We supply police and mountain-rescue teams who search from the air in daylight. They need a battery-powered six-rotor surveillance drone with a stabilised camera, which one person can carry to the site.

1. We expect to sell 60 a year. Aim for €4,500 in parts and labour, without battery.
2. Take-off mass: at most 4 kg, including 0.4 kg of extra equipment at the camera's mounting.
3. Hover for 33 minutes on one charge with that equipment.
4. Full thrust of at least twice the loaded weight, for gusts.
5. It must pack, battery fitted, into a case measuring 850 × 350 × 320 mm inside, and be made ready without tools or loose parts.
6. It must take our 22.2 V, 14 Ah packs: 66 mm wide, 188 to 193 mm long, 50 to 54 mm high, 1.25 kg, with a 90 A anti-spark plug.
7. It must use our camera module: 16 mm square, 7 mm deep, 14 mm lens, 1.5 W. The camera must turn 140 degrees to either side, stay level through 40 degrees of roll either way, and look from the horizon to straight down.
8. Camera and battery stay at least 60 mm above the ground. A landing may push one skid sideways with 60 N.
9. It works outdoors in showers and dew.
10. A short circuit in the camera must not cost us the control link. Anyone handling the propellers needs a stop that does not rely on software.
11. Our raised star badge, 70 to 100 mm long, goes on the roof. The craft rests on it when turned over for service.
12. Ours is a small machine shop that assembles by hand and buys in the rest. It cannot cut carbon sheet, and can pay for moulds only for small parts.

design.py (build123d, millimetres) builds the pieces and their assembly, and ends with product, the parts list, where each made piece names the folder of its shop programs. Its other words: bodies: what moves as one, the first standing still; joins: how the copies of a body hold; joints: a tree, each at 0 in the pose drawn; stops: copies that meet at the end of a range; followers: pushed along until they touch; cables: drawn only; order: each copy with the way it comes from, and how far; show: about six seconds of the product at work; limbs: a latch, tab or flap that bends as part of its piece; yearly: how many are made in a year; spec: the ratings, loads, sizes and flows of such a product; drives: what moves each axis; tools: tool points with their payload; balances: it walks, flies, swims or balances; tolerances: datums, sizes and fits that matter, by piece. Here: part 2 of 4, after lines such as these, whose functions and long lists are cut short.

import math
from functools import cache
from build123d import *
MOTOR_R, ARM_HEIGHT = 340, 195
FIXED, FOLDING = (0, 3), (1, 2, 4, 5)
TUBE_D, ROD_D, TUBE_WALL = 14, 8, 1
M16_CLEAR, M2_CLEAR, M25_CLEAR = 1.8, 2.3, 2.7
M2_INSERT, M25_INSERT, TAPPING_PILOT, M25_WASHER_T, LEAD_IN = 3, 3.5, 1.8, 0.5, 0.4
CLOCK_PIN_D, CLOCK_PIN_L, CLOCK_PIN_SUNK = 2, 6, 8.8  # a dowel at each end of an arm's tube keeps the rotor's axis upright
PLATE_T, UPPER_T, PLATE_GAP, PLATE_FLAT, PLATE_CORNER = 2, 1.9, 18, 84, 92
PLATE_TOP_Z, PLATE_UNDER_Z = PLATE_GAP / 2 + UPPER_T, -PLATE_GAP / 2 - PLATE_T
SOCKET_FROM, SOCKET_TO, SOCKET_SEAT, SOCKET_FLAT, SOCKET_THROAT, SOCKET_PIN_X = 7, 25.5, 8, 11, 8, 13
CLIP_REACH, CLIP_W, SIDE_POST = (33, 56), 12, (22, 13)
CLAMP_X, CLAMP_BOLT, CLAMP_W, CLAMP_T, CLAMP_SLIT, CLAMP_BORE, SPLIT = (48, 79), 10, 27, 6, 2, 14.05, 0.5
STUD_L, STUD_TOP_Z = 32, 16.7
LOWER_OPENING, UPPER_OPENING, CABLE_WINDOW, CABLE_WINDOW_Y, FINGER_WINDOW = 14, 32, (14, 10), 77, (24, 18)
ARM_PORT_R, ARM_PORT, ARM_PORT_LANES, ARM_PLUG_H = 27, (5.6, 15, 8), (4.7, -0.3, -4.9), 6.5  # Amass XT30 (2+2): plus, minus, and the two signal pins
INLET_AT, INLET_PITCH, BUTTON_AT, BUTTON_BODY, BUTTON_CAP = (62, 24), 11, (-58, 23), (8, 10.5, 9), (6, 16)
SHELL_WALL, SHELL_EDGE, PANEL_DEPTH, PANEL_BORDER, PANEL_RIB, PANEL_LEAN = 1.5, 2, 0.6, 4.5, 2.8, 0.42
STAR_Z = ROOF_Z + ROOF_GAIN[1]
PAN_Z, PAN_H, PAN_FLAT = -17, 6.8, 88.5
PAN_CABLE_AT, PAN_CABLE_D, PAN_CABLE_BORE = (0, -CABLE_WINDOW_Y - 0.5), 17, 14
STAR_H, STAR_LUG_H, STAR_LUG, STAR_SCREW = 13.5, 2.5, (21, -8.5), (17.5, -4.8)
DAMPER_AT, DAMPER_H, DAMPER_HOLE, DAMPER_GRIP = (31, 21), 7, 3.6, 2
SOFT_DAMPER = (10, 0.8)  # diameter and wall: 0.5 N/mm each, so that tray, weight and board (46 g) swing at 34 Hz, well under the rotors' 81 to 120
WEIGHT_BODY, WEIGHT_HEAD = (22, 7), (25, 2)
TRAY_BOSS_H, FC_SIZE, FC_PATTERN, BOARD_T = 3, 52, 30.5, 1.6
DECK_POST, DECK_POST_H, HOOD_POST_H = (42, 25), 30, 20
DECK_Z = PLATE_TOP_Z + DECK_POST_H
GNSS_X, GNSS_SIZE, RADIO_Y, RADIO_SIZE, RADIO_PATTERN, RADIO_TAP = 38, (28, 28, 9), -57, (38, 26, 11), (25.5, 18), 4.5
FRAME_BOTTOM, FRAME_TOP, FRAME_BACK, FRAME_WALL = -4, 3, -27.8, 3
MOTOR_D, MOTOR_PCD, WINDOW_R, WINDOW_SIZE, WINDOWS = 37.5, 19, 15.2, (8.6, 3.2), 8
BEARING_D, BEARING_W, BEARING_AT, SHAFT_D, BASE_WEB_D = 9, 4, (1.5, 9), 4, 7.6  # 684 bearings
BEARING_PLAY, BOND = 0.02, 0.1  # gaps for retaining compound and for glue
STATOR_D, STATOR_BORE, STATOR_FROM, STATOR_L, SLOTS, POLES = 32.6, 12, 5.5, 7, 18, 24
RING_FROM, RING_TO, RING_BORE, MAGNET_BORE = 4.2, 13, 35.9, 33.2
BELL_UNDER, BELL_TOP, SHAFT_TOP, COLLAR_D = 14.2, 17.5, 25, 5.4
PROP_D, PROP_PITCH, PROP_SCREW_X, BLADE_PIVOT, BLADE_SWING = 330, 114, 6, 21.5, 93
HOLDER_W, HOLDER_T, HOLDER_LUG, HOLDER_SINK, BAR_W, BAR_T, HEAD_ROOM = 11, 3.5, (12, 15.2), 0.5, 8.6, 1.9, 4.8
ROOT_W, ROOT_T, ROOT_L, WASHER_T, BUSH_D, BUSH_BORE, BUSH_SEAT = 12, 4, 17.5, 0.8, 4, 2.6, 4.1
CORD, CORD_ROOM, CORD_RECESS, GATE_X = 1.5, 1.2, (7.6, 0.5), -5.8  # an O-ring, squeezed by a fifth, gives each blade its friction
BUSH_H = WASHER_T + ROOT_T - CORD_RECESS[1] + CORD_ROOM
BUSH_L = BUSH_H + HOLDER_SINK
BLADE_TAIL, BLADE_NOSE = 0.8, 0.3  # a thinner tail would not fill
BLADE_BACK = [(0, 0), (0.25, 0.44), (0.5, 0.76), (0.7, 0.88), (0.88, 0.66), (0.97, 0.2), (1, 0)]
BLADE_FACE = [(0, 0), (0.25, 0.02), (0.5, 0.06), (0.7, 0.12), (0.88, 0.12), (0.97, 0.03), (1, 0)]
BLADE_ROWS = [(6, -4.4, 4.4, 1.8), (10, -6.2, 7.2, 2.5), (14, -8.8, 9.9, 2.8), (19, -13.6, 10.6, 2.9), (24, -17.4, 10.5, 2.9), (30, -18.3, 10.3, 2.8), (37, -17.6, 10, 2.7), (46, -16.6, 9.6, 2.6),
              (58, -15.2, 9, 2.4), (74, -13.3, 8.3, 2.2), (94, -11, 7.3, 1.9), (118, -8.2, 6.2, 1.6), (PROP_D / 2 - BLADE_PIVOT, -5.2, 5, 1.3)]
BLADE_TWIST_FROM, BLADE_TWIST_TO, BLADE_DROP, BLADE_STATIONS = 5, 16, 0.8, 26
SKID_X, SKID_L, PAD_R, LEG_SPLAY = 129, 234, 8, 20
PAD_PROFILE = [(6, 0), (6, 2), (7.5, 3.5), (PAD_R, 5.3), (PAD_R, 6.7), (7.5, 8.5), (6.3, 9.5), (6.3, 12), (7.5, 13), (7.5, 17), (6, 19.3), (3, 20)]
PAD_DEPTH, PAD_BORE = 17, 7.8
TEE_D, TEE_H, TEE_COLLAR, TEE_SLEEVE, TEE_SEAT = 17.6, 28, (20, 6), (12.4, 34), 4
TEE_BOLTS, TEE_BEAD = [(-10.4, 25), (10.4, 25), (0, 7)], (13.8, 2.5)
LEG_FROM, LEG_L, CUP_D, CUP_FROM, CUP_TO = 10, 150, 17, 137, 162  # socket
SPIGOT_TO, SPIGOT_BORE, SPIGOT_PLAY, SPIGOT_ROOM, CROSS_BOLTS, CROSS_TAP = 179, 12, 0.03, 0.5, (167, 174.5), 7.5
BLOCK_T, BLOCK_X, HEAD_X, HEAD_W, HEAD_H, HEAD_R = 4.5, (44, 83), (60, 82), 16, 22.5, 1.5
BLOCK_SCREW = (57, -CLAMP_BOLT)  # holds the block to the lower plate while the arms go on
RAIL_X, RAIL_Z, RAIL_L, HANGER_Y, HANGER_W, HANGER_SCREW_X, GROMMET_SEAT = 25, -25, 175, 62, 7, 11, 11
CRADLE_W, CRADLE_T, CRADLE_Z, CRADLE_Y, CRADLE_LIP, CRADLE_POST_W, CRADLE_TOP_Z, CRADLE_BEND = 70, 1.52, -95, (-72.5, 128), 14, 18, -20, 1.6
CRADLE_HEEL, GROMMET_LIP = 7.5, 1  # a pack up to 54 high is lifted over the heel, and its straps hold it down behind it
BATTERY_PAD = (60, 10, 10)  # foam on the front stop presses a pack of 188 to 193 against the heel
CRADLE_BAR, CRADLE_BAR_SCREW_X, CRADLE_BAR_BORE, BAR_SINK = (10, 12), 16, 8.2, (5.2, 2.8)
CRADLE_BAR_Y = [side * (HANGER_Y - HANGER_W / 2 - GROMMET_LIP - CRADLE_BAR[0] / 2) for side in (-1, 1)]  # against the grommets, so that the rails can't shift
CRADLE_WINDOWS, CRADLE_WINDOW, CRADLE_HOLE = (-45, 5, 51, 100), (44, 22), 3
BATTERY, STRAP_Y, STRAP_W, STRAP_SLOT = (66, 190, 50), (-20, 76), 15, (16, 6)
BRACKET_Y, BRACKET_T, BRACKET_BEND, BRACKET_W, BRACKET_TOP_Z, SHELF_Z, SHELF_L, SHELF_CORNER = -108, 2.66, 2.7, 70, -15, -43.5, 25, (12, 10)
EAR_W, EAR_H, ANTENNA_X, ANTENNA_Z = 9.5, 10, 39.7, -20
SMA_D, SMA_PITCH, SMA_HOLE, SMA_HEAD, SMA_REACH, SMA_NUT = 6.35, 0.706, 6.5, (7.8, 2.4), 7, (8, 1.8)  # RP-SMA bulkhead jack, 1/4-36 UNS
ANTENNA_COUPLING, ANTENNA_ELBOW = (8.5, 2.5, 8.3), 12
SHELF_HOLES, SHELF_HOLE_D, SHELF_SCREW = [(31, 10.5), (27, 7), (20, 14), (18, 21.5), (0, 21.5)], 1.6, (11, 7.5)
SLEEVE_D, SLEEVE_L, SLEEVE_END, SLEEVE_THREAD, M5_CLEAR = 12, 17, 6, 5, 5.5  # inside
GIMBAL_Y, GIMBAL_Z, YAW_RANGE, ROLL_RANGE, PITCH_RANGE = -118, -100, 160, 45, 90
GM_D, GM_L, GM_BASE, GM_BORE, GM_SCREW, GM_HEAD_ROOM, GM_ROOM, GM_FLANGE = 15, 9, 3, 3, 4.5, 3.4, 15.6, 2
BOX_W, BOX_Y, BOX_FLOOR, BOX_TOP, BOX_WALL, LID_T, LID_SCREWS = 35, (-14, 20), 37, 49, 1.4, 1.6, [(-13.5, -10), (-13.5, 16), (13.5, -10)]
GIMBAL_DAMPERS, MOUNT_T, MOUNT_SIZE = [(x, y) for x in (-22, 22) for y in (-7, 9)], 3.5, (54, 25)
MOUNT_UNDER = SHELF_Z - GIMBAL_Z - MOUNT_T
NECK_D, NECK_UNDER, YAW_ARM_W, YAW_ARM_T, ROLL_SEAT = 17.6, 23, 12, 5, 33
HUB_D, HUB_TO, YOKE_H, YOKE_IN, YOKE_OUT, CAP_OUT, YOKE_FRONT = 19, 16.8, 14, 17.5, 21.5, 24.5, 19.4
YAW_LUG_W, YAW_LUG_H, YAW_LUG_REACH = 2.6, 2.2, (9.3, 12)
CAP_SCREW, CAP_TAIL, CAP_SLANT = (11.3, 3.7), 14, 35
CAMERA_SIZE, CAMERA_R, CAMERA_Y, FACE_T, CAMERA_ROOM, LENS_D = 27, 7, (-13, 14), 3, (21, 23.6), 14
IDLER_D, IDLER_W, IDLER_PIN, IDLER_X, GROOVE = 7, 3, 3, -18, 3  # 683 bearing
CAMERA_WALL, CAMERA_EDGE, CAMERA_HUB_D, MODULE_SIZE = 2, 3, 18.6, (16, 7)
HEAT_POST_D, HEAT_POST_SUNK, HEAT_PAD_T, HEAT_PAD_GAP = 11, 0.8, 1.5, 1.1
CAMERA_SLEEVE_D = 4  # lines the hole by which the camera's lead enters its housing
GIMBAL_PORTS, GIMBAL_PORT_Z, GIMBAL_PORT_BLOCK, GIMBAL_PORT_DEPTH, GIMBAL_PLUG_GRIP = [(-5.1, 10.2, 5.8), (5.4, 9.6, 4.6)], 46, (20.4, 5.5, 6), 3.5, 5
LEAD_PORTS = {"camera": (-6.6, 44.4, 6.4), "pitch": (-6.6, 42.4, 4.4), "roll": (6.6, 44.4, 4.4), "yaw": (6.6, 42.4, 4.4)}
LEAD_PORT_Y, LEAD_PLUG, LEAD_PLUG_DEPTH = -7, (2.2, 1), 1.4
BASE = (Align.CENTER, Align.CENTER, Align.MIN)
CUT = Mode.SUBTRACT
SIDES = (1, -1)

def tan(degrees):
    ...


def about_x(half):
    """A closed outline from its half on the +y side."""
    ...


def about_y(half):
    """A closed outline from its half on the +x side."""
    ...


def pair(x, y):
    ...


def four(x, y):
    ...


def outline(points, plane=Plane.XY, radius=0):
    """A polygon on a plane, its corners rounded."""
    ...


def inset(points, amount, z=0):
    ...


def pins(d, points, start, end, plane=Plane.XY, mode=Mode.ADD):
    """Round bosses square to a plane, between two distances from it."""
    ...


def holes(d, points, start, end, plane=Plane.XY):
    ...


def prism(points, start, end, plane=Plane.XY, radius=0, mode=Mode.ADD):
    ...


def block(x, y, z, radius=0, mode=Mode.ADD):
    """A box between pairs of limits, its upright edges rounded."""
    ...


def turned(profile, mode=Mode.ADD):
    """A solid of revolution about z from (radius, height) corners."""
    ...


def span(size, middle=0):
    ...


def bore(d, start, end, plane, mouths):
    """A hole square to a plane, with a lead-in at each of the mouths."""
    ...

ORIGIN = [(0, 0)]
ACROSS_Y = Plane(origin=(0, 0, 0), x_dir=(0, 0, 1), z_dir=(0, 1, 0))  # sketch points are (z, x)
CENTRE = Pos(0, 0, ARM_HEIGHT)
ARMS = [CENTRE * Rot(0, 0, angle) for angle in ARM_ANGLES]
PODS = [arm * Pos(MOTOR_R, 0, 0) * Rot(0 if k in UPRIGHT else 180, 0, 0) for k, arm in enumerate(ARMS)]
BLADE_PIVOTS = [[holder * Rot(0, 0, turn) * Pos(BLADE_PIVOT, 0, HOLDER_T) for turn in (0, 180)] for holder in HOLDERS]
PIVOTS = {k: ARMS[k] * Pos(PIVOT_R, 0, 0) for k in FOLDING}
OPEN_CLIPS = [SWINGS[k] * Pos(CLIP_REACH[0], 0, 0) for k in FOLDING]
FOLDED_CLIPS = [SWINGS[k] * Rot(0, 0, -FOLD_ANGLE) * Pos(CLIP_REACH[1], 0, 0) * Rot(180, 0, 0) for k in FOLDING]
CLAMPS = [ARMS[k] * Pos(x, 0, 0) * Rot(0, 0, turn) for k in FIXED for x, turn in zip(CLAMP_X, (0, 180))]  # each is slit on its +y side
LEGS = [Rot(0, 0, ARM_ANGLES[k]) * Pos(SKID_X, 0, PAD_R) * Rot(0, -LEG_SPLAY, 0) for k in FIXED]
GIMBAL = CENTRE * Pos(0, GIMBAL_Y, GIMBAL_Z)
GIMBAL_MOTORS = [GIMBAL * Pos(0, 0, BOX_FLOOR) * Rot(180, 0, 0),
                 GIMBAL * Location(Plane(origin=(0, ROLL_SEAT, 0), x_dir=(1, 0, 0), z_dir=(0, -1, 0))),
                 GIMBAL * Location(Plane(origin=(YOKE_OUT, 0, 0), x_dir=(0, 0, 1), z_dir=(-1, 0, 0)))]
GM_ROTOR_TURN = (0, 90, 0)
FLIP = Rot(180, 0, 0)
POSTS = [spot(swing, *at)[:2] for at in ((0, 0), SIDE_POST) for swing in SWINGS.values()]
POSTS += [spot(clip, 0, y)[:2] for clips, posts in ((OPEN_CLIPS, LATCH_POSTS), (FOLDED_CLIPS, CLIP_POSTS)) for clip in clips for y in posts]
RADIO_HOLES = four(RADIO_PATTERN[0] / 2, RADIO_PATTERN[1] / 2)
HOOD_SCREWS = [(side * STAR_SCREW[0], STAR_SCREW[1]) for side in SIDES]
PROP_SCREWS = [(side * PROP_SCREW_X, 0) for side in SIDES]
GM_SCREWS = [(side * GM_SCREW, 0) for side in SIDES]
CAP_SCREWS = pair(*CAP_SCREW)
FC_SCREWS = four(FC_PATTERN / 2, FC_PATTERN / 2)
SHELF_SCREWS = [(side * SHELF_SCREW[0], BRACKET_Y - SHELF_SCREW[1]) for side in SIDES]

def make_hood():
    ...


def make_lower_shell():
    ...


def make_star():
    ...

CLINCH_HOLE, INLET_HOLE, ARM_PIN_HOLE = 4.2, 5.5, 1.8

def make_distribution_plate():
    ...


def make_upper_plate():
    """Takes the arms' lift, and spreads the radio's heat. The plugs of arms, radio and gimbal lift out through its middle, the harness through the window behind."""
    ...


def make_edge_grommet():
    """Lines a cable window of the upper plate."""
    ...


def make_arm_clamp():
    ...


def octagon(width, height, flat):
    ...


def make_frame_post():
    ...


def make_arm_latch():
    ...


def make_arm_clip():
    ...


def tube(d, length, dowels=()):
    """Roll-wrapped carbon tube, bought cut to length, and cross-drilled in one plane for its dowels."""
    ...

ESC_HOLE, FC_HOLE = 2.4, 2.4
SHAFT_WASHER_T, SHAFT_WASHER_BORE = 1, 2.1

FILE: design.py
@cache
def make_shaft_washer():
    """Thick, since it bridges the lower bearing's bore"""
    with BuildPart() as washer:
        pins(COLLAR_D, ORIGIN, 0, SHAFT_WASHER_T)
        holes(SHAFT_WASHER_BORE, ORIGIN, 0, SHAFT_WASHER_T)
    return washer.part


@cache
def make_motor_stator():
    """Wound stator of a frameless outrunner"""
    with BuildPart() as stator:
        with BuildSketch(Plane.XY.offset(STATOR_FROM)):
            Circle(STATOR_D / 2)
            with PolarLocations(STATOR_D / 2, SLOTS, start_angle=180 / SLOTS):
                Rectangle(12, 0.8, mode=CUT)
            Circle(STATOR_BORE / 2, mode=CUT)
        extrude(amount=STATOR_L)
        with PolarLocations(12.6, SLOTS):
            with Locations((0, 0, STATOR_FROM + STATOR_L / 2)):
                Box(4.8, 2.7, STATOR_L + 2.2)
    return stator.part


@cache
def make_magnet_ring():
    with BuildPart() as ring:
        pins(MOTOR_D, ORIGIN, RING_FROM, RING_TO)
        holes(RING_BORE, ORIGIN, RING_FROM, RING_TO)
        with BuildSketch(Plane.XY.offset(STATOR_FROM - 0.4)):
            with PolarLocations(MAGNET_BORE / 2, POLES):
                Rectangle(1.6, 3.6, align=(Align.MIN, Align.CENTER))
        extrude(amount=STATOR_L)
    return ring.part

# ---------------------------------------------------------------- propellers


def holder_outline():
    with BuildSketch() as sketch:
        SlotCenterToCenter(2 * BLADE_PIVOT, HOLDER_W)
    return sketch.sketch


LUG_TOP, PIVOT_HOLES = HOLDER_T + BUSH_H - 0.2, [(side * BLADE_PIVOT, 0) for side in SIDES]


@cache
def make_blade_holder():
    with BuildPart() as holder:
        extrude(holder_outline(), amount=HOLDER_T)
        for side in SIDES:
            block([side * x for x in HOLDER_LUG], span(HOLDER_W), (HOLDER_T, LUG_TOP))
        holes(SHAFT_D, ORIGIN, 0, HOLDER_T)
        holes(M25_CLEAR, PROP_SCREWS, 0, HOLDER_T)
        holes(2.5, PIVOT_HOLES, 0, HOLDER_T)
        holes(HEAD_ROOM, PROP_SCREWS, HOLDER_T - HOLDER_SINK, HOLDER_T)
        holes(BUSH_SEAT, PIVOT_HOLES, HOLDER_T - HOLDER_SINK, HOLDER_T)
    return holder.part


def bar_outline():
    """Round ends over the blade roots, joined by a narrower strap."""
    with BuildSketch() as sketch:
        Rectangle(2 * BLADE_PIVOT, BAR_W)
        with Locations((BLADE_PIVOT, 0), (-BLADE_PIVOT, 0)):
            Circle(BAR_W / 2 + 0.7)
        fillet(sketch.vertices().filter_by(lambda v: abs(v.Y) > 1), 6)
    return sketch.sketch


@cache
def make_holder_bar():
    with BuildPart() as bar:
        extrude(bar_outline(), amount=BAR_T)
        holes(M25_CLEAR, PIVOT_HOLES, 0, BAR_T)
        holes(HEAD_ROOM, PROP_SCREWS, 0, BAR_T)  # the propeller goes on and off as one balanced unit
    return bar.part


@cache
def make_pivot_bush():
    with BuildPart() as bush:
        pins(BUSH_D, ORIGIN, 0, BUSH_L)
        holes(BUSH_BORE, ORIGIN, 0, BUSH_L)
    return bush.part


def chord_height(x, y):
    """Height of the chord line, for a blade that turns anticlockwise; the twist runs in from the flat root."""
    run = min(max((x - BLADE_TWIST_FROM) / (BLADE_TWIST_TO - BLADE_TWIST_FROM), 0), 1)
    return math.sin(run * math.pi / 2) * (y * PROP_PITCH / (2 * math.pi * (max(x, BLADE_TWIST_TO + 6) + BLADE_PIVOT)) - BLADE_DROP)


def blade_stations():
    """Evenly spaced rows from the root to the tip."""
    first, last = BLADE_ROWS[0][0], BLADE_ROWS[-1][0]
    stations = []
    for k in range(BLADE_STATIONS):
        x = first + (last - first) * k / (BLADE_STATIONS - 1)
        a, b = next((a, b) for a, b in zip(BLADE_ROWS, BLADE_ROWS[1:]) if x <= b[0] + 1e-9)
        stations.append([p + (q - p) * (x - a[0]) / (b[0] - a[0]) for p, q in zip(a, b)])
    return stations


def blade_section(row, hand):
    """An aerofoil with a round nose."""
    x, trailing, leading, thick = row
    at = lambda y, rise: (hand * y, chord_height(x, y) + rise)
    back, face = ([at(trailing + part * (leading - trailing), side * ((BLADE_TAIL if part < 1 else BLADE_NOSE) / 2 + rise * (thick - BLADE_TAIL))) for part, rise in skin] for side, skin in zip(SIDES, (BLADE_BACK, BLADE_FACE)))
    with BuildSketch(Plane.YZ.offset(x)) as section:
        with BuildLine():
            Spline(*back)
            Line(back[-1], face[-1])
            Spline(*face[::-1])
            Line(face[0], back[0])
        make_face()
    return section.sketch


@cache
def blade(hand):
    with BuildPart() as part:
        loft([blade_section(row, hand) for row in blade_stations()])
        with BuildSketch() as root:
            with Locations(((ROOT_L - ROOT_W / 2) / 2, 0)):
                SlotOverall(ROOT_L + ROOT_W / 2, ROOT_W)
        extrude(amount=ROOT_T / 2, both=True)
        block((-ROOT_W, GATE_X), span(ROOT_W), span(ROOT_T), mode=CUT)  # a flat for the gate
        holes(BUSH_D + 0.2, ORIGIN, *span(ROOT_T))
        holes(CORD_RECESS[0], ORIGIN, hand * (ROOT_T / 2 - CORD_RECESS[1]), hand * ROOT_T)
    return part.part


def make_ccw_blade():
    return blade(1)


def make_cw_blade():
    return blade(-1)

# ---------------------------------------------------------------- landing gear


LEG_IN_BLOCK = Pos(0, 0, -ARM_HEIGHT - PLATE_UNDER_Z) * LEGS[0]  # z = 0 lies on top of the leg block
BLOCK_HOLES, BLOCK_R = [at for x in CLAMP_X for at in pair(x, CLAMP_BOLT)] + [BLOCK_SCREW], 3


@cache
def make_leg_block():
    """The leg's spigot stands in a reamed, slanting bore and its shoulder on the head's face, so that the two cross bolts carry no landing load."""
    leg, across, inner = Plane(LEG_IN_BLOCK), Plane(LEG_IN_BLOCK * ACROSS_Y.location), -CUP_D / 2
    with BuildPart() as part:
        block(HEAD_X, span(HEAD_W), (-BLOCK_T - HEAD_H, -BLOCK_T), HEAD_R)
        prism([(CUP_FROM, CUP_D), (CUP_TO, CUP_D), (CUP_TO, inner), (SPIGOT_TO, inner), (SPIGOT_TO, -2 * CUP_D), (CUP_FROM, -2 * CUP_D)], *span(HEAD_W), across, mode=CUT)
        block(BLOCK_X, span(CLAMP_W), (-BLOCK_T, 0), BLOCK_R)
        bore(SPIGOT_BORE, CUP_TO, SPIGOT_TO + SPIGOT_ROOM, leg, [CUP_TO])
        holes(2.5, BLOCK_HOLES, -BLOCK_T, 0)
        holes(M25_CLEAR, [(z, 0) for z in CROSS_BOLTS], -HEAD_W / 2, 0, across)
    return part.part


LEG_SEAT_D, SPIGOT_D = TUBE_D + BOND, SPIGOT_BORE - SPIGOT_PLAY


@cache
def make_leg_socket():
    seat = LEG_FROM + LEG_L
    with BuildPart() as socket:
        turned([(0, seat), (LEG_SEAT_D / 2, seat), (LEG_SEAT_D / 2, CUP_FROM + 0.3), (LEG_SEAT_D / 2 + 0.3, CUP_FROM), (CUP_D / 2 - 0.3, CUP_FROM), (CUP_D / 2, CUP_FROM + 0.3), (CUP_D / 2, CUP_TO),
                (SPIGOT_D / 2, CUP_TO), (SPIGOT_D / 2, SPIGOT_TO - 1), (SPIGOT_D / 2 - 1, SPIGOT_TO), (0, SPIGOT_TO)])
        holes(2.05, [(z, 0) for z in CROSS_BOLTS], *span(CUP_D), ACROSS_Y)
        holes(2.5, [(z, 0) for z in CROSS_BOLTS], -CUP_D / 2, CROSS_TAP - SPIGOT_D / 2, ACROSS_Y)
    return socket.part


@cache
def make_leg_tube():
    return tube(TUBE_D, LEG_L)


@cache
def make_skid_tube():
    return tube(ROD_D, SKID_L)


@cache
def make_tee_half():
    collar_d, collar_h = TEE_COLLAR
    with BuildPart() as half:
        turned([(0, 0), (TEE_SLEEVE[0] / 2 - 0.2, 0), (TEE_D / 2, 6), (TEE_D / 2, TEE_H - collar_h), (collar_d / 2, TEE_H - collar_h + 1), (collar_d / 2, TEE_H - 1), (collar_d / 2 - 1, TEE_H), (0, TEE_H)])
        pins(TEE_SLEEVE[0], ORIGIN, *span(TEE_SLEEVE[1]), ACROSS_Y)
        for side in SIDES:
            pins(TEE_BEAD[0], ORIGIN, side * (TEE_SLEEVE[1] / 2 - TEE_BEAD[1]), side * TEE_SLEEVE[1] / 2, ACROSS_Y)
        pins(7, TEE_BOLTS[:2], 0, TEE_SEAT + 1.6, Plane.YZ)
        block((-20, SPLIT / 2), span(50), (-20, 40), mode=CUT)
        holes(TUBE_D, ORIGIN, LEG_FROM, TEE_H + 1)
        holes(ROD_D, ORIGIN, *span(TEE_SLEEVE[1]), ACROSS_Y)
        holes(M2_CLEAR, TEE_BOLTS, 0, TEE_D, Plane.YZ)
        with BuildSketch(Plane.YZ.offset(TEE_SEAT)):
            with Locations(*TEE_BOLTS[:2]):
                RegularPolygon(2.05, 6, major_radius=False, rotation=30)
            with Locations(TEE_BOLTS[2]):
                RegularPolygon(2.05, 6, major_radius=False)
        extrude(amount=TEE_D, mode=CUT)
    return half.part


@cache
def make_skid_pad():
    with BuildPart() as pad:
        turned(PAD_PROFILE + [(0, PAD_PROFILE[-1][1]), (0, PAD_DEPTH), (PAD_BORE / 2, PAD_DEPTH), (PAD_BORE / 2, 0.5), (PAD_BORE / 2 + 0.5, 0)])
    return pad.part

# ---------------------------------------------------------------- rails, battery and camera bracket


RAILS = [(0, side * RAIL_X) for side in SIDES]


@cache
def make_rail_tube():
    return tube(ROD_D, RAIL_L)


@cache
def make_rail_hanger():
    top, ring = PAN_Z - RAIL_Z, GROMMET_SEAT + 4.4
    screws = [(side * HANGER_SCREW_X, 0) for side in SIDES]
    with BuildPart() as hanger:
        block(span(2 * RAIL_X + ring), span(HANGER_W), (0, top))
        pins(ring, RAILS, *span(HANGER_W), ACROSS_Y)
        pins(HANGER_W - 0.2, screws, top, PLATE_UNDER_Z - RAIL_Z)
        holes(GROMMET_SEAT, RAILS, *span(HANGER_W), ACROSS_Y)
        holes(M25_CLEAR + 0.2, screws, 0, -RAIL_Z)
    return hanger.part


@cache
def grommet(bore_d, seat_d, wall):
    half, end, seat, inside = wall / 2, wall / 2 + GROMMET_LIP, seat_d / 2, bore_d / 2
    with BuildPart() as part:
        turned([(inside, -end), (seat + 0.8, -end), (seat + 0.8, -half), (seat, -half), (seat, half), (seat + 0.8, half), (seat + 0.8, end), (inside, end)])
    return part.part


BAR_SCREWS = [(side * CRADLE_BAR_SCREW_X, 0) for side in SIDES]


@cache
def make_cradle_bar():
    width, height = CRADLE_BAR
    with BuildPart() as bar:
        block(span(CRADLE_W), span(width), span(height))
        for side in SIDES:
            bore(CRADLE_BAR_BORE, *span(width), ACROSS_Y.shift_origin((side * RAIL_X, 0, 0)), span(width))
        block(span(2 * RAIL_X), span(width), span(1), mode=CUT)
        block(span(22), span(width), span(height - 5), mode=CUT)
        holes(M25_CLEAR + 0.2, BAR_SCREWS, *span(height))
        holes(BAR_SINK[0], BAR_SCREWS, -height / 2, BAR_SINK[1] - height / 2)  # no screw head can touch the pack
        holes(M25_INSERT, BAR_SCREWS, height / 2 - 4, height / 2)
        for side in SIDES:
            holes(M25_INSERT, ORIGIN, side * CRADLE_W / 2, side * (CRADLE_W / 2 - 4.5), Plane.YZ)
    return bar.part


def cradle_side():
    """Outline of a side, as (y, height over the floor's underside): a low lip and two posts."""
    top, points = CRADLE_TOP_Z - CRADLE_Z, [(CRADLE_Y[0] + 4, 0), (CRADLE_Y[0] + 4, CRADLE_LIP)]
    for y in CRADLE_BAR_Y:
        a, b = span(CRADLE_POST_W, y)
        points += [(a - 4, CRADLE_LIP), (a, top), (b, top), (b + 4, CRADLE_LIP)]
    return points + [(CRADLE_Y[1] - 4, CRADLE_LIP), (CRADLE_Y[1] - 4, 0)]


CRADLE_STOP_W, CRADLE_WINDOW_R, STRAP_SLOT_X = CRADLE_W - 6, 6, BATTERY[0] / 2 - 0.3


def angle_section(inside, thick, long, high):
    """A bent corner: outside faces on both axes, legs towards +x and +y."""
    with BuildSketch() as sketch:
        Polygon((0, 0), (long, 0), (long, thick), (thick, thick), (thick, high), (0, high), align=None)
        fillet(sketch.vertices().sort_by_distance((0, 0))[0], inside + thick)
        fillet(sketch.vertices().sort_by_distance((thick, thick))[0], inside)
    return sketch.sketch


@cache
def make_battery_cradle():
    outer, top, front = CRADLE_W / 2 + CRADLE_T, CRADLE_TOP_Z - CRADLE_Z, CRADLE_Y[0]
    with BuildPart() as cradle:
        extrude(Plane.XZ.offset(-CRADLE_Y[1]) * Pos(-outer, 0) * angle_section(CRADLE_BEND, CRADLE_T, outer, top), amount=CRADLE_Y[1] - front)
        mirror(about=Plane.YZ)
        prism(cradle_side(), -outer, outer, Plane.YZ, mode=Mode.INTERSECT)
        extrude(Plane.YZ * Pos(front, 0) * angle_section(CRADLE_BEND, CRADLE_T, 6, CRADLE_LIP), amount=CRADLE_STOP_W / 2, both=True)
        extrude(Plane(origin=(0, CRADLE_Y[1], 0), x_dir=(0, -1, 0), z_dir=(-1, 0, 0)) * angle_section(CRADLE_BEND, CRADLE_T, 6, CRADLE_HEEL), amount=CRADLE_STOP_W / 2, both=True)
        for y in CRADLE_WINDOWS:
            block(span(CRADLE_WINDOW[0]), span(CRADLE_WINDOW[1], y), (0, CRADLE_T), CRADLE_WINDOW_R, CUT)
        for side in SIDES:
            for y in STRAP_Y:
                block((side * STRAP_SLOT_X, side * outer), span(STRAP_SLOT[0], y), (0, STRAP_SLOT[1]), mode=CUT)
        holes(CRADLE_HOLE, [(y, RAIL_Z - CRADLE_Z) for y in CRADLE_BAR_Y], -outer, outer, Plane.YZ)
    return cradle.part


@cache
def make_battery():
    with BuildPart() as pack:
        Box(*BATTERY, align=(Align.CENTER, Align.MIN, Align.MIN))
        fillet(pack.edges(), 1.5)
    return pack.part


@cache
def make_battery_pad():
    with BuildPart() as pad:
        Box(*BATTERY_PAD, align=(Align.CENTER, Align.MIN, Align.MAX))
    return pad.part


@cache
def make_battery_strap():
    side, top = BATTERY[0] / 2, CRADLE_T + BATTERY[2]
    with BuildPart() as strap:
        with BuildSketch(Plane.XZ):
            with Locations((0, top / 2)):
                RectangleRounded(2 * side + 2, top + 2, 1.3)
                RectangleRounded(2 * side, top, 0.3, mode=CUT)
        extrude(amount=STRAP_W / 2, both=True)
    return strap.part


def bracket_web():
    """Half of the upright's outline, as (x, z) from the plane of the arms."""
    return [(BRACKET_W / 2, SHELF_Z), (BRACKET_W / 2, BRACKET_TOP_Z - EAR_H), (BRACKET_W / 2 + EAR_W, BRACKET_TOP_Z - EAR_H), (BRACKET_W / 2 + EAR_W, BRACKET_TOP_Z)]


def bracket_shelf():
    """Half of the shelf's outline, as (x, distance ahead of the upright)."""
    return [(BRACKET_W / 2, SHELF_L - SHELF_CORNER[1]), (BRACKET_W / 2 - SHELF_CORNER[0], SHELF_L)]


SHELF_PERFORATIONS = sorted({(side * x, BRACKET_Y - ahead) for x, ahead in SHELF_HOLES for side in SIDES})
CSK_D, CSK_H = 4.5, 1.25


def countersunk(points, face, plane=Plane.XY):
    """Holes for M2 countersunk screws that enter against the plane's normal, at that distance from it."""
    with Locations(plane.offset(face)):
        with Locations(*points):
            Cone(1, CSK_D / 2, CSK_H, align=(Align.CENTER, Align.CENTER, Align.MAX), mode=CUT)
    holes(M2_CLEAR, points, face - 4, face, plane)


@cache
def make_camera_bracket():
    back, top = BRACKET_Y + BRACKET_T, SHELF_Z + BRACKET_T
    across = Plane(origin=(0, back, SHELF_Z), x_dir=(0, -1, 0), z_dir=(-1, 0, 0))
    with BuildPart() as bracket:
        extrude(across * angle_section(BRACKET_BEND, BRACKET_T, SHELF_L + BRACKET_T, BRACKET_TOP_Z - SHELF_Z), amount=BRACKET_W, both=True)
        prism(about_y(bracket_web()), -back, -BRACKET_Y + SHELF_L, Plane.XZ, mode=Mode.INTERSECT)
        for side in SIDES:
            (x0, a0), (x1, a1) = bracket_shelf()
            prism([(side * x0, BRACKET_Y - a0), (side * x1, BRACKET_Y - a1), (side * x0, BRACKET_Y - a1)], SHELF_Z, top, mode=CUT)
        holes(M5_CLEAR, [(RAIL_Z, side * RAIL_X) for side in SIDES], BRACKET_Y, back, ACROSS_Y)
        holes(SMA_HOLE, [(ANTENNA_Z, side * ANTENNA_X) for side in SIDES], BRACKET_Y, back, ACROSS_Y)
        holes(SHELF_HOLE_D, SHELF_PERFORATIONS, SHELF_Z, top)
        countersunk(SHELF_SCREWS, top)
    return bracket.part


SLEEVE_BORE = ROD_D + 2 * BOND


@cache
def make_rail_sleeve():
    """Bonded to a rail's front end; the camera bracket is screwed to its face."""
    outside, inside, thread = SLEEVE_D / 2, SLEEVE_BORE / 2, SLEEVE_THREAD / 2
    with BuildPart() as sleeve:
        turned([(thread, 0), (outside - 0.3, 0), (outside, 0.3), (outside, SLEEVE_L - 0.5), (outside - 0.5, SLEEVE_L), (inside + 0.3, SLEEVE_L), (inside, SLEEVE_L - 0.3), (inside, SLEEVE_END), (thread, SLEEVE_END)])
    return sleeve.part


@cache
def make_antenna_jack():
    """Passes the bracket's ear from the front; its coax leaves the head upward. y = 0 is the ear's back."""
    with BuildPart() as jack:
        pins(SMA_HEAD[0], ORIGIN, -BRACKET_T - SMA_HEAD[1], -BRACKET_T, ACROSS_Y)
        chamfer(jack.edges().group_by(Axis.Y)[0], 0.9)
        pins(SMA_D, ORIGIN, -BRACKET_T, SMA_REACH, ACROSS_Y)
    return jack.part


@cache
def make_antenna():
    """Stick antenna on a swivel elbow; its coupling screws onto the jack."""
    coupling_d, start, end = ANTENNA_COUPLING
    with BuildPart() as antenna:
        pins(coupling_d, ORIGIN, start, end, ACROSS_Y)
        pins(7, ORIGIN, end, ANTENNA_ELBOW, ACROSS_Y)
        holes(SMA_D, ORIGIN, start, SMA_REACH, ACROSS_Y)
        with Locations((0, ANTENNA_ELBOW, 4.2)):
            Cylinder(3.75, 40, align=(Align.CENTER, Align.CENTER, Align.MAX))
        fillet(antenna.edges().group_by(Axis.Z)[0], 3)
    return antenna.part

# ---------------------------------------------------------------- gimbal, its inside


@cache
def make_damper():
    top = DAMPER_H + DAMPER_GRIP
    neck, flange = DAMPER_HOLE / 2, 2.6
    with BuildPart() as damper:
        turned([(0.8, -DAMPER_GRIP - 1), (flange, -DAMPER_GRIP - 1), (flange, -DAMPER_GRIP), (neck, -DAMPER_GRIP), (neck, 0), (2.8, 0), (3.8, 2), (3.8, DAMPER_H - 2), (2.8, DAMPER_H), (neck, DAMPER_H), (neck, top),
                (flange, top), (flange, top + 1), (0.8, top + 1), (0.8, DAMPER_H - 0.5), (2.7, DAMPER_H - 2.3), (2.7, 2.3), (0.8, 0.5)])
    return damper.part


MOUNT_SCREWS = [(x, y - GIMBAL_Y) for x, y in SHELF_SCREWS]
EAR_TOP = MOUNT_UNDER - DAMPER_H
LOOP_Y, PORT_NOTCH_PLAY = 8, 0.3


@cache
def make_gimbal_mount():
    top = MOUNT_UNDER + MOUNT_T
    with BuildPart() as mount:
        block(span(MOUNT_SIZE[0]), span(MOUNT_SIZE[1], 1), (MOUNT_UNDER, top), 4.5)
        block(span(12), span(15, 1), (MOUNT_UNDER, top), 3, CUT)
        holes(DAMPER_HOLE, GIMBAL_DAMPERS, MOUNT_UNDER, top)
        holes(6, GIMBAL_DAMPERS, MOUNT_UNDER + DAMPER_GRIP, top)
        holes(M2_CLEAR, MOUNT_SCREWS, MOUNT_UNDER, top)
        holes(M2_INSERT, MOUNT_SCREWS, MOUNT_UNDER, MOUNT_UNDER + 3)
    return mount.part

@cache
def make_gimbal_base():
    with BuildPart() as box:
        block(span(BOX_W), BOX_Y, (BOX_FLOOR, BOX_TOP), 4)
        fillet(box.edges().group_by(Axis.Z)[0], 1.5)
        block(span(YAW_LUG_W), [-y for y in YAW_LUG_REACH], (BOX_FLOOR - YAW_LUG_H, BOX_FLOOR))
        block(span(MOUNT_SIZE[0] - 1), span(MOUNT_SIZE[1] - 1, 1), (EAR_TOP - DAMPER_GRIP, EAR_TOP), 4)
        block(span(BOX_W - 2 * BOX_WALL), (BOX_Y[0] + BOX_WALL, BOX_Y[1] - BOX_WALL), (BOX_FLOOR + GM_FLANGE, BOX_TOP), 2.6, CUT)
        pins(6, LID_SCREWS, BOX_FLOOR + GM_FLANGE, BOX_TOP)
        holes(M2_INSERT, LID_SCREWS, BOX_TOP - 3, BOX_TOP)
        holes(M2_CLEAR, LID_SCREWS, BOX_TOP - 5, BOX_TOP)
        holes(DAMPER_HOLE, GIMBAL_DAMPERS, BOX_FLOOR, BOX_TOP)
        holes(M16_CLEAR, GM_SCREWS, BOX_FLOOR, BOX_TOP)
        holes(GM_BORE, ORIGIN, BOX_FLOOR, BOX_TOP)
        block(span(GIMBAL_PORT_BLOCK[0] + 2 * PORT_NOTCH_PLAY), (BOX_Y[1] - BOX_WALL, BOX_Y[1]), (BOX_TOP - GIMBAL_PORT_BLOCK[2] - PORT_NOTCH_PLAY, BOX_TOP), mode=CUT)
        with BuildSketch(Plane.XZ.offset(-BOX_Y[0])):
            with Locations((0, BOX_FLOOR + 5)):
                Circle(2.6)
                Circle(1, mode=CUT)
        extrude(amount=-0.4, mode=CUT)
    return box.part


@cache
def make_gimbal_lid():
    with BuildPart() as lid:
        block(span(BOX_W), BOX_Y, (BOX_TOP, BOX_TOP + LID_T), 4)
        countersunk(LID_SCREWS, BOX_TOP + LID_T)
    return lid.part


def keyed(width, height):
    """A plug's outline, with two corners cut off so that it goes in one way."""
    key = height / 3
    return about_y([(width / 2 - key, -height / 2), (width / 2, key - height / 2), (width / 2, height / 2)])


def facing_back(x, y, z):
    return Plane(origin=(x, y, z), x_dir=(-1, 0, 0), z_dir=(0, 1, 0))


GIMBAL_PORT_MOUTHS = [facing_back(x, BOX_Y[1], GIMBAL_PORT_Z) for x, _, _ in GIMBAL_PORTS]
LEAD_PORT_MOUTHS = {lead: facing_back(x, LEAD_PORT_Y, z) for lead, (x, z, _) in LEAD_PORTS.items()}


@cache
def make_gimbal_controller():
    (width, depth, height), under = GIMBAL_PORT_BLOCK, BOX_TOP - 1.4
    with BuildPart() as board:
        block(span(width), (LEAD_PORT_Y - 3, BOX_Y[1]), (under, BOX_TOP))
        block(span(12), span(14, 1), (BOX_TOP - 3.2, under))
        block(span(width), (BOX_Y[1] - depth, BOX_Y[1]), (BOX_TOP - height, under))
        block(span(width), (LEAD_PORT_Y - 3, LEAD_PORT_Y), (LEAD_PORTS["yaw"][1] - 1, under))
        for mouth, (_, *size) in zip(GIMBAL_PORT_MOUTHS, GIMBAL_PORTS):
            extrude(mouth * inset(keyed(*size), PLUG_WALL), amount=-GIMBAL_PORT_DEPTH, mode=CUT)
        for lead, mouth in LEAD_PORT_MOUTHS.items():
            extrude(mouth * inset(keyed(LEAD_PORTS[lead][2], LEAD_PLUG[1]), PLUG_TIGHT), amount=-LEAD_PLUG_DEPTH, mode=CUT)
    return board.part


@cache
def lead_plug(width):
    with BuildPart() as plug:
        prism(keyed(width, LEAD_PLUG[1]), -LEAD_PLUG_DEPTH, LEAD_PLUG[0] - LEAD_PLUG_DEPTH)
    return plug.part


def gimbal_plug(port):
    return keyed_plug(keyed(*GIMBAL_PORTS[port][1:]), 0, GIMBAL_PORT_DEPTH, GIMBAL_PLUG_GRIP)


def motor_screw_seats(place, through):
    """Clearance holes and counterbores for a gimbal motor's two screws; the motor lies on the +z side of the place."""
    face = Plane(GIMBAL.inverse() * place)
    holes(M16_CLEAR, GM_SCREWS, -GM_FLANGE, 0, face)
    holes(GM_HEAD_ROOM, GM_SCREWS, -through, -GM_FLANGE, face)


GIMBAL_ROTOR_FACES = [motor * Rot(0, 0, turn) * Pos(0, 0, GM_L) * FLIP for motor, turn in zip(GIMBAL_MOTORS, GM_ROTOR_TURN)]
YOKE_BACK = ROLL_SEAT - GM_L


@cache
def make_yaw_arm():
    back, top, seat, rim = ROLL_SEAT + YAW_ARM_T, NECK_UNDER + YAW_ARM_T + 1, BOX_FLOOR - GM_L, BOX_FLOOR - 0.5
    with BuildPart() as arm:
        with BuildSketch(Plane.YZ) as side:
            Polygon((0, NECK_UNDER), (ROLL_SEAT, NECK_UNDER), (ROLL_SEAT, 0), (back, 0), (back, top), (0, top), align=None)
            fillet(side.vertices().sort_by_distance((back, top))[0], 11)
            fillet(side.vertices().sort_by_distance((ROLL_SEAT, NECK_UNDER))[0], 6)
        extrude(amount=YAW_ARM_W / 2, both=True)
        turned([(0, NECK_UNDER), (NECK_D / 2 - 1, NECK_UNDER), (NECK_D / 2, NECK_UNDER + 1), (NECK_D / 2, rim), (0, rim)])
        block(span(YAW_LUG_W), (0, YAW_LUG_REACH[1]), (top, rim))
        pins(HUB_D, ORIGIN, ROLL_SEAT, back, ACROSS_Y)
        holes(GM_ROOM, ORIGIN, seat, BOX_FLOOR)
        holes(GM_BORE, ORIGIN, NECK_UNDER, seat)
        # The camera's lead lies in a groove under the beam, passes the knee, and runs down the back
        prism([(0, NECK_UNDER), (back - 3, 14), (back - 3, 0), (back, 0), (back, 21), (ROLL_SEAT - 3, NECK_UNDER + 3), (0, NECK_UNDER + 3)], *span(GROOVE), Plane.YZ, mode=CUT)
        holes(GM_BORE, ORIGIN, ROLL_SEAT, back, ACROSS_Y)
        motor_screw_seats(GIMBAL_ROTOR_FACES[0], YAW_ARM_T)
        motor_screw_seats(GIMBAL_MOTORS[1], YAW_ARM_T)
    return arm.part


def yoke_slant(x):
    """How far back the yoke's slanting outside lies at that width."""
    return CAP_TAIL + (CAP_OUT - x) / tan(CAP_SLANT)


@cache
def make_yoke():
    corner = CAP_OUT - (YOKE_BACK - CAP_TAIL) * tan(CAP_SLANT)
    plan = [(CAMERA_SIZE / 2 + 0.7, YOKE_FRONT), (YOKE_IN, 16), (YOKE_IN, 0), (YOKE_OUT, 0), (YOKE_OUT, yoke_slant(YOKE_OUT)), (corner, YOKE_BACK)]
    with BuildPart() as yoke:
        prism(about_y(plan), *span(YOKE_H))
        pins(HUB_D - 1, ORIGIN, YOKE_FRONT, ROLL_SEAT - 0.5, ACROSS_Y)
        holes(GM_ROOM, ORIGIN, YOKE_BACK, ROLL_SEAT, ACROSS_Y)
        holes(GM_BORE, ORIGIN, YOKE_FRONT, YOKE_BACK, ACROSS_Y)
        for side in SIDES:
            pins(HUB_D, ORIGIN, side * YOKE_IN, side * YOKE_OUT, Plane.YZ)
            holes(GM_ROOM, ORIGIN, side * YOKE_IN, side * YOKE_OUT, Plane.YZ)
            holes(M2_INSERT, CAP_SCREWS, side * (YOKE_OUT - 3), side * YOKE_OUT, Plane.YZ)
            holes(M2_CLEAR, CAP_SCREWS, side * YOKE_IN, side * YOKE_OUT, Plane.YZ)
        prism([(0, YOKE_FRONT), (0, YOKE_FRONT + 2.3), (15.5, YOKE_FRONT + 2.3), (YOKE_OUT, 15.5), (YOKE_OUT, 10.5), (YOKE_IN - 1, 12)], *span(GROOVE), mode=CUT)
        motor_screw_seats(GIMBAL_ROTOR_FACES[1], YOKE_BACK - YOKE_FRONT)
    return yoke.part


@cache
def yoke_cap():
    """The end cap of the yoke's right arm, before it is made into the motor's or the idler's."""
    with BuildPart() as cap:
        pins(HUB_D, ORIGIN, YOKE_OUT, CAP_OUT, Plane.YZ)
        chamfer(cap.edges().group_by(Axis.X)[-1], 0.7)
        prism([(YOKE_OUT, 0), (CAP_OUT, 0), (CAP_OUT, CAP_TAIL), (YOKE_OUT + 0.8, yoke_slant(YOKE_OUT + 0.8)), (YOKE_OUT, yoke_slant(YOKE_OUT + 0.8))], *span(YOKE_H))
        countersunk(CAP_SCREWS, CAP_OUT, Plane.YZ)
    return cap.part


@cache
def make_pitch_motor_cap():
    with BuildPart() as cap:
        add(yoke_cap())
        block((YOKE_OUT, YOKE_OUT + 1.9), (-1.5, CAP_TAIL), span(GROOVE), mode=CUT)
        motor_screw_seats(GIMBAL_MOTORS[2], CAP_OUT - YOKE_OUT)
    return cap.part


@cache
def make_idler_cap():
    with BuildPart() as cap:
        add(mirror(yoke_cap(), Plane.YZ, mode=Mode.PRIVATE))
        pins(GM_ROOM - 0.3, ORIGIN, -YOKE_OUT, IDLER_X, Plane.YZ)
        holes(IDLER_D + BEARING_PLAY, ORIGIN, IDLER_X - IDLER_W, IDLER_X, Plane.YZ)
        holes(IDLER_D - 1.6, ORIGIN, IDLER_X - IDLER_W - 1, IDLER_X, Plane.YZ)
    return cap.part


def camera_section(width, height, radius, y):
    with BuildSketch(ACROSS_Y.offset(y)) as sketch:
        RectangleRounded(height, width, radius)
    return sketch.sketch


PIN_L, PIN_HOLE_D = 8, IDLER_PIN + 3 * BOND
CAMERA_FLOOR, MODULE_FRONT = CAMERA_Y[1] - CAMERA_WALL, CAMERA_Y[0] + 2
MODULE_BACK, HEAT_POST_FOOT = MODULE_FRONT + MODULE_SIZE[1], CAMERA_FLOOR + HEAT_POST_SUNK
HEAT_POST_L = HEAT_POST_FOOT - MODULE_BACK - HEAT_PAD_GAP


@cache
def make_heat_post():
    """Carries the camera's 1.5 W from the pad on its back to the housing; it is bonded in once the pitch motor's screws are driven"""
    with BuildPart() as post:
        pins(HEAT_POST_D, ORIGIN, 0, HEAT_POST_L)
    return post.part


@cache
def make_camera_housing():
    """Aluminium, since it is the camera's heat sink."""
    front, back = CAMERA_Y
    seat = YOKE_OUT - GM_L
    with BuildPart() as housing:
        extrude(camera_section(CAMERA_SIZE, CAMERA_SIZE, CAMERA_R, front), amount=back - front)
        fillet(housing.edges().group_by(Axis.Y)[-1], CAMERA_EDGE)
        pins(CAMERA_HUB_D, ORIGIN, -HUB_TO, HUB_TO, Plane.YZ)
        extrude(camera_section(*CAMERA_ROOM, CAMERA_R - CAMERA_WALL, front), amount=CAMERA_FLOOR - front, mode=CUT)
        holes(HEAT_POST_D + BOND, ORIGIN, CAMERA_FLOOR, HEAT_POST_FOOT, ACROSS_Y)
        holes(GM_ROOM, ORIGIN, seat, HUB_TO, Plane.YZ)
        holes(CAMERA_SLEEVE_D, ORIGIN, 0, seat, Plane.YZ)
        motor_screw_seats(GIMBAL_ROTOR_FACES[2], seat + HUB_TO)
        holes(PIN_HOLE_D, ORIGIN, -HUB_TO, 0, Plane.YZ)
    return housing.part


@cache
def make_camera_face():
    back, front = CAMERA_Y[0], CAMERA_Y[0] - FACE_T
    with BuildPart() as face:
        extrude(camera_section(CAMERA_SIZE, CAMERA_SIZE, CAMERA_R, front), amount=FACE_T)
        fillet(face.edges().group_by(Axis.Y)[0], 1.2)
        extrude(camera_section(CAMERA_ROOM[0] - 0.3, CAMERA_ROOM[1] - 0.3, CAMERA_R - 2, back), amount=2)
        loft([camera_section(CAMERA_SIZE - 4.5, CAMERA_SIZE - 4.5, CAMERA_R - 2, front), camera_section(LENS_D + 2.4, LENS_D + 2.4, LENS_D / 2 + 0.6, front + 2)], ruled=True, mode=CUT)
        holes(LENS_D + 0.2, ORIGIN, front, back + 2, ACROSS_Y)
    return face.part


@cache
def make_camera_module():
    """Lens and sensor board, along z from the board's front."""
    with BuildPart() as module:
        turned([(0, 0), (LENS_D / 2, 0), (LENS_D / 2, 3.4), (6, 3.4), (5.6, 2.8), (4.8, 2.8), (4.4, 2.2), (3.6, 2.2), (3.2, 1.6), (2.2, 2.1), (0, 2.4)])
        block(span(MODULE_SIZE[0]), span(MODULE_SIZE[0]), (-MODULE_SIZE[1], 0), 2)
    return module.part


@cache
def make_gimbal_stator():
    with BuildPart() as stator:
        pins(GM_D, ORIGIN, 0, GM_BASE)
        pins(GM_D - 3.2, ORIGIN, GM_BASE, GM_L - 3.2)
        holes(GM_BORE, ORIGIN, 0, GM_L)
        holes(1.6, GM_SCREWS, 0, 2.7)
    return stator.part


@cache
def make_gimbal_rotor():
    with BuildPart() as rotor:
        pins(GM_D, ORIGIN, 0, GM_L - GM_BASE - 0.2)
        holes(GM_D - 3, ORIGIN, 3.1, GM_L)
        holes(GM_BORE, ORIGIN, 0, GM_L)
        holes(1.6, GM_SCREWS, 0, 2.7)
    return rotor.part

# ---------------------------------------------------------------- avionics


@cache
def make_controller_tray():
    with BuildPart() as tray:
        block(span(FC_PATTERN + 8), span(FC_PATTERN + 8), (0, DAMPER_GRIP), 4)
        for x, y in four(*DAMPER_AT):
            with BuildSketch():
                SlotCenterPoint((x * 0.75, y * 0.85), (x, y), 9)
            extrude(amount=DAMPER_GRIP)
        holes(WEIGHT_BODY[0] + 3 * BOND, ORIGIN, 0, DAMPER_GRIP)
        pins(5.4, FC_SCREWS, DAMPER_GRIP, DAMPER_GRIP + TRAY_BOSS_H)
        holes(TAPPING_PILOT, FC_SCREWS, 0, DAMPER_GRIP + TRAY_BOSS_H)
        holes(DAMPER_HOLE, four(*DAMPER_AT), 0, DAMPER_GRIP)
    return tray.part


@cache
def make_tray_weight():
    """Tunes the flight controller's mount; z = 0 is the tray's top."""
    (d, depth), (head_d, head_h) = WEIGHT_BODY, WEIGHT_HEAD
    with BuildPart() as weight:
        turned([(0, -depth), (d / 2 - LEAD_IN, -depth), (d / 2, LEAD_IN - depth), (d / 2, 0), (head_d / 2, 0), (head_d / 2, head_h), (0, head_h)])
    return weight.part


@cache
def make_soft_damper():
    r, wall, neck, flange, top = SOFT_DAMPER[0] / 2, SOFT_DAMPER[1], DAMPER_HOLE / 2, 2.6, DAMPER_H + DAMPER_GRIP
    outside, inside = [(flange, 0), (flange, 0.6), (r, 1.6)], [(0.8, 0.6 + wall), (2.5, 0.6 + wall), (r - wall, 2.2)]
    both = lambda half: half + [(x, DAMPER_H - z) for x, z in half[::-1]]
    with BuildPart() as damper:
        turned([(0.8, -UPPER_T - 1), (flange, -UPPER_T - 1), (flange, -UPPER_T), (neck, -UPPER_T), (neck, 0), *both(outside), (neck, DAMPER_H), (neck, top), (flange, top), (flange, top + 1), (0.8, top + 1),
                *both(inside)[::-1]])
    return damper.part


FC_CORNER = 3


@cache
def make_flight_controller():
    with BuildPart() as board:
        prism(octagon(FC_SIZE, FC_SIZE, FC_SIZE - 2 * FC_CORNER), 0, BOARD_T)
        holes(FC_HOLE, FC_SCREWS, 0, BOARD_T)
    return board.part


DECK_HOLES = [(M25_CLEAR, four(*DECK_POST) + HOOD_SCREWS)]


def deck_outline():
    return outline(four(DECK_POST[0] + 5, DECK_POST[1] + 5), radius=5)


def deck_windows():
    with BuildSketch() as sketch:
        with Locations((0, 14)):
            RectangleRounded(44, 18, 4)
        with Locations((0, -19)):
            RectangleRounded(44, 10, 4)
        with Locations((-34, 0)):
            RectangleRounded(13, 34, 4)
    return sketch.sketch


@cache
def make_deck():
    with BuildPart() as deck:
        extrude(deck_outline(), amount=PLATE_T)
        extrude(deck_windows(), amount=PLATE_T, mode=CUT)
        for d, points in DECK_HOLES:
            holes(d, points, 0, PLATE_T)
    return deck.part


@cache
def standoff(length):
    with BuildPart() as part:
        with BuildSketch():
            RegularPolygon(2.5, 6, major_radius=False)
        extrude(amount=length)
        holes(2.5, ORIGIN, 0, 7)
        holes(2.5, ORIGIN, length - 7, length)
    return part.part


@cache
def module(size):
    """A cased electronic unit that is taped down."""
    with BuildPart() as part:
        block(span(size[0]), span(size[1]), (0, size[2]), 3)
        chamfer(part.edges().group_by(Axis.Z)[-1], 1)
    return part.part


@cache
def make_radio():
    """Its flat underside is screwed to the upper plate, on thermal paste."""
    with BuildPart() as radio:
        add(module(RADIO_SIZE))
        holes(2, RADIO_HOLES, 0, RADIO_TAP)
    return radio.part


XT90_HALF = [(-10.8, 5.3), (7.6, 5.3), (10.8, 2.2)]  # Amass XT90
XT90_H, XT90_DEPTH, XT90_GRIP, PLUG_WALL, PLUG_TIGHT = 16, 10, 14, 0.8, 0.03
XT30_OUTLINE, XT30_DEPTH = [(y, -x) for x, y in about_x([(-ARM_PORT[1] / 2, ARM_PORT[0] / 2), (ARM_PORT[1] / 2 - 1.6, ARM_PORT[0] / 2), (ARM_PORT[1] / 2, 1.2)])], 5.5


def keyed_socket(shape, height, depth):
    with BuildPart() as socket:
        prism(shape, 0, height)
        extrude(inset(shape, PLUG_WALL, height), amount=-depth, mode=CUT)
    return socket.part


def keyed_plug(shape, height, depth, grip):
    with BuildPart() as plug:
        prism(shape, height, height + grip)
        extrude(inset(shape, PLUG_WALL - PLUG_TIGHT, height), amount=-depth)
    return plug.part


@cache
def make_battery_inlet():
    return keyed_socket(about_x(XT90_HALF), XT90_H, XT90_DEPTH)


@cache
def make_battery_plug():
    return keyed_plug(about_x(XT90_HALF), XT90_H, XT90_DEPTH, XT90_GRIP)


@cache
def make_arm_socket():
    return keyed_socket(XT30_OUTLINE, ARM_PORT[2], XT30_DEPTH)


@cache
def make_arm_plug():
    return keyed_plug(XT30_OUTLINE, ARM_PORT[2], XT30_DEPTH, ARM_PLUG_H)


@cache
def make_arming_button():
    """Latching push switch that is soldered under the distribution plate, whose face is at z = 0."""
    with BuildPart() as button:
        block(span(BUTTON_BODY[0]), span(BUTTON_BODY[1]), (0, BUTTON_BODY[2]))
        pins(BUTTON_CAP[0], ORIGIN, BUTTON_BODY[2], BUTTON_CAP[1])
    return button.part

# ---------------------------------------------------------------- standard parts


@cache
def cap_screw(d, length):
    head, key = {1.6: (3, 1.5), 2: (3.8, 1.5), 2.5: (4.5, 2)}[d]
    with BuildPart() as screw:
        turned([(0, -length), (0.38 * d, -length), (d / 2, 0.12 * d - length), (d / 2, 0), (head / 2, 0), (head / 2, 0.9 * d), (head / 2 - 0.08 * d, d), (0, d)])
        with BuildSketch(Plane.XY.offset(d)):
            RegularPolygon(key / 2, 6, major_radius=False)
        extrude(amount=-0.55 * d, mode=CUT)
    return screw.part


@cache
def countersunk_screw(length):
    with BuildPart() as screw:
        turned([(0, -length), (1, -length), (1, -1.24), (2.24, 0), (0, 0)])
        with BuildSketch():
            RegularPolygon(0.65, 6, major_radius=False)
        extrude(amount=-0.9, mode=CUT)
    return screw.part


@cache
def button_screw(length):
    with BuildPart() as screw:
        turned([(0, -length), (1.9, -length), (2.5, 0.6 - length), (2.5, 0), (4.75, 0), (4.75, 0.4), (4.3, 1.1), (3.3, 2), (1.9, 2.75), (0, 2.75)])
        with BuildSketch(Plane.XY.offset(2.75)):
            RegularPolygon(1.5, 6, major_radius=False)
        extrude(amount=-2, mode=CUT)
    return screw.part


@cache
def tapping_screw(length):
    with BuildPart() as screw:
        turned([(0, -length), (0.2, -length), (1.1, 1.76 - length), (1.1, 0), (2.1, 0), (2.1, 1.06), (1.4, 1.83), (0, 1.83)])
    return screw.part


@cache
def nut(d, flats, height, collar_h=0):
    with BuildPart() as part:
        with BuildSketch():
            RegularPolygon(flats / 2, 6, major_radius=False)
        extrude(amount=height)
        if collar_h:
            pins(0.9 * flats, ORIGIN, height, height + collar_h)
        holes(d, ORIGIN, 0, height + collar_h)
    return part.part


@cache
def ring(bore, outside, start, end):
    """Washers, inserts, pins and bearing rings."""
    with BuildPart() as part:
        pins(outside, ORIGIN, start, end)
        if bore:
            holes(bore, ORIGIN, start, end)
    return part.part


@cache
def make_stud():
    with BuildPart() as stud:
        turned([(0, -STUD_L), (0.95, -STUD_L), (1.25, 0.3 - STUD_L), (1.25, 0), (0, 0)])
    return stud.part


@cache
def make_clock_pin():
    with BuildPart() as pin:
        Cylinder(CLOCK_PIN_D / 2, CLOCK_PIN_L, align=BASE)
        chamfer(pin.edges().filter_by(GeomType.CIRCLE), 0.2)
    return pin.part


@cache
def make_clinch_nut():
    with BuildPart() as part:
        turned([(1.25, -0.9), (CLINCH_HOLE / 2, -0.9), (CLINCH_HOLE / 2, 0), (3.15, 0), (3.15, 1.5), (1.25, 1.5)])
    return part.part


def at(places, points, z=0, turn=Location()):
    """Each place, moved to each point at that height."""
    return [place * Pos(x, y, z) * turn for place in places for x, y in points]


ALONG_X, ALONG_Y = Rot(0, 90, 0), Rot(-90, 0, 0)
FRAME = [CENTRE]
SLEEVES = [CENTRE * Location(Plane(origin=(side * RAIL_X, BRACKET_Y + BRACKET_T, RAIL_Z), x_dir=(0, 0, -1), z_dir=(0, 1, 0))) for side in SIDES]
CRADLE_BARS = at(FRAME, [(0, y) for y in CRADLE_BAR_Y], RAIL_Z)
HANGERS = at(FRAME, pair(0, HANGER_Y), RAIL_Z)
TEE_HOLES = [leg * Pos(0, y, z) * ALONG_X * Rot(0, 0, 90 * (y == 0)) for leg in LEGS for y, z in TEE_BOLTS]
CROSS_HOLES = [leg * Pos(0, -HEAD_W / 2, z) * Rot(90, 0, 0) for leg in LEGS for z in CROSS_BOLTS]
CAP_HOLES = [GIMBAL * Pos(0, y, z) * Rot(0, side * 90, 0) for side in SIDES for y, z in CAP_SCREWS]
BAR_ENDS = [bar * Rot(0, side * 90, 0) for bar in CRADLE_BARS for side in SIDES]
ALL_PIVOTS = [pivot for both in BLADE_PIVOTS for pivot in both]
INLET = CENTRE * Pos(*INLET_AT, PLATE_UNDER_Z) * Rot(0, 180, 0)
BATTERY_BACK = CRADLE_Y[1] - CRADLE_T
BATTERY_AT = CENTRE * Pos(0, BATTERY_BACK - BATTERY[1], CRADLE_Z + CRADLE_T)
JACKS = [CENTRE * Pos(side * ANTENNA_X, BRACKET_Y + BRACKET_T, ANTENNA_Z) for side in SIDES]
HEAT_POST = GIMBAL * Pos(0, HEAT_POST_FOOT, 0) * Rot(90, 0, 0)
ARM_PORTS = at(ARMS, [(ARM_PORT_R, 0)], -PLATE_GAP / 2)
ROOT_PINS = [PIVOTS[k] * Pos(SOCKET_PIN_X, 0, 0) if k in FOLDING else arm * Pos(CLAMP_X[0], 0, 0) for k, arm in enumerate(ARMS)]
ESCS = [pod * Pos(0, 0, FRAME_BOTTOM) * FLIP for pod in PODS]
DECK_TOP_Z = DECK_Z + PLATE_T

if __name__ == "__main__":
    m2_insert, m2_short_insert, m25_insert = ring(2, M2_INSERT, -4, 0), ring(2, M2_INSERT, -3, 0), ring(2.5, M25_INSERT, -4, 0)
    lock_nut, m25_washer = nut(2.5, 5, 2, 0.75), ring(2.7, 6, 0, M25_WASHER_T)
    assembly = Compound(children=[
        CENTRE * Pos(0, 0, PLATE_UNDER_Z) * make_distribution_plate(),  # Distribution plate-1
        CENTRE * Pos(0, 0, PLATE_GAP / 2) * make_upper_plate(),  # Upper plate-1
        *[p * make_edge_grommet() for p in at(FRAME, pair(0, CABLE_WINDOW_Y), PLATE_GAP / 2)],  # Edge grommet
        CENTRE * make_hood(),  # Hood-1
        CENTRE * Pos(0, 0, PAN_Z) * make_lower_shell(),  # Lower shell-1
        CENTRE * Pos(*PAN_CABLE_AT, PAN_Z + SHELL_WALL / 2) * grommet(PAN_CABLE_BORE, PAN_CABLE_D, SHELL_WALL),  # Cable grommet-1
        CENTRE * Pos(0, 0, STAR_Z) * make_star(),  # Star-1
        *[p * cap_screw(2.5, 10) for p in at(FRAME, HOOD_SCREWS, STAR_Z + STAR_LUG_H)],  # Hood screw, nylon patch
        *[p * Location(Plane.YZ.offset(-CLAMP_T / 2)) * make_arm_clamp() for p in CLAMPS],  # Arm clamp
        *[p * make_frame_post() for p in at(FRAME, POSTS, -PLATE_GAP / 2)],  # Frame post
        *[p * Location(Plane.YZ.offset(-CLIP_W / 2)) * make_arm_latch() for p in OPEN_CLIPS],  # Arm latch
        *[p * Location(Plane.YZ.offset(-CLIP_W / 2)) * make_arm_clip() for p in FOLDED_CLIPS],  # Arm clip
        *[p * cap_screw(2.5, 8) for p in at(FRAME, POSTS, PLATE_UNDER_Z - M25_WASHER_T, FLIP) + at(FRAME, POSTS, PLATE_TOP_Z)],  # Post screw, thread lock
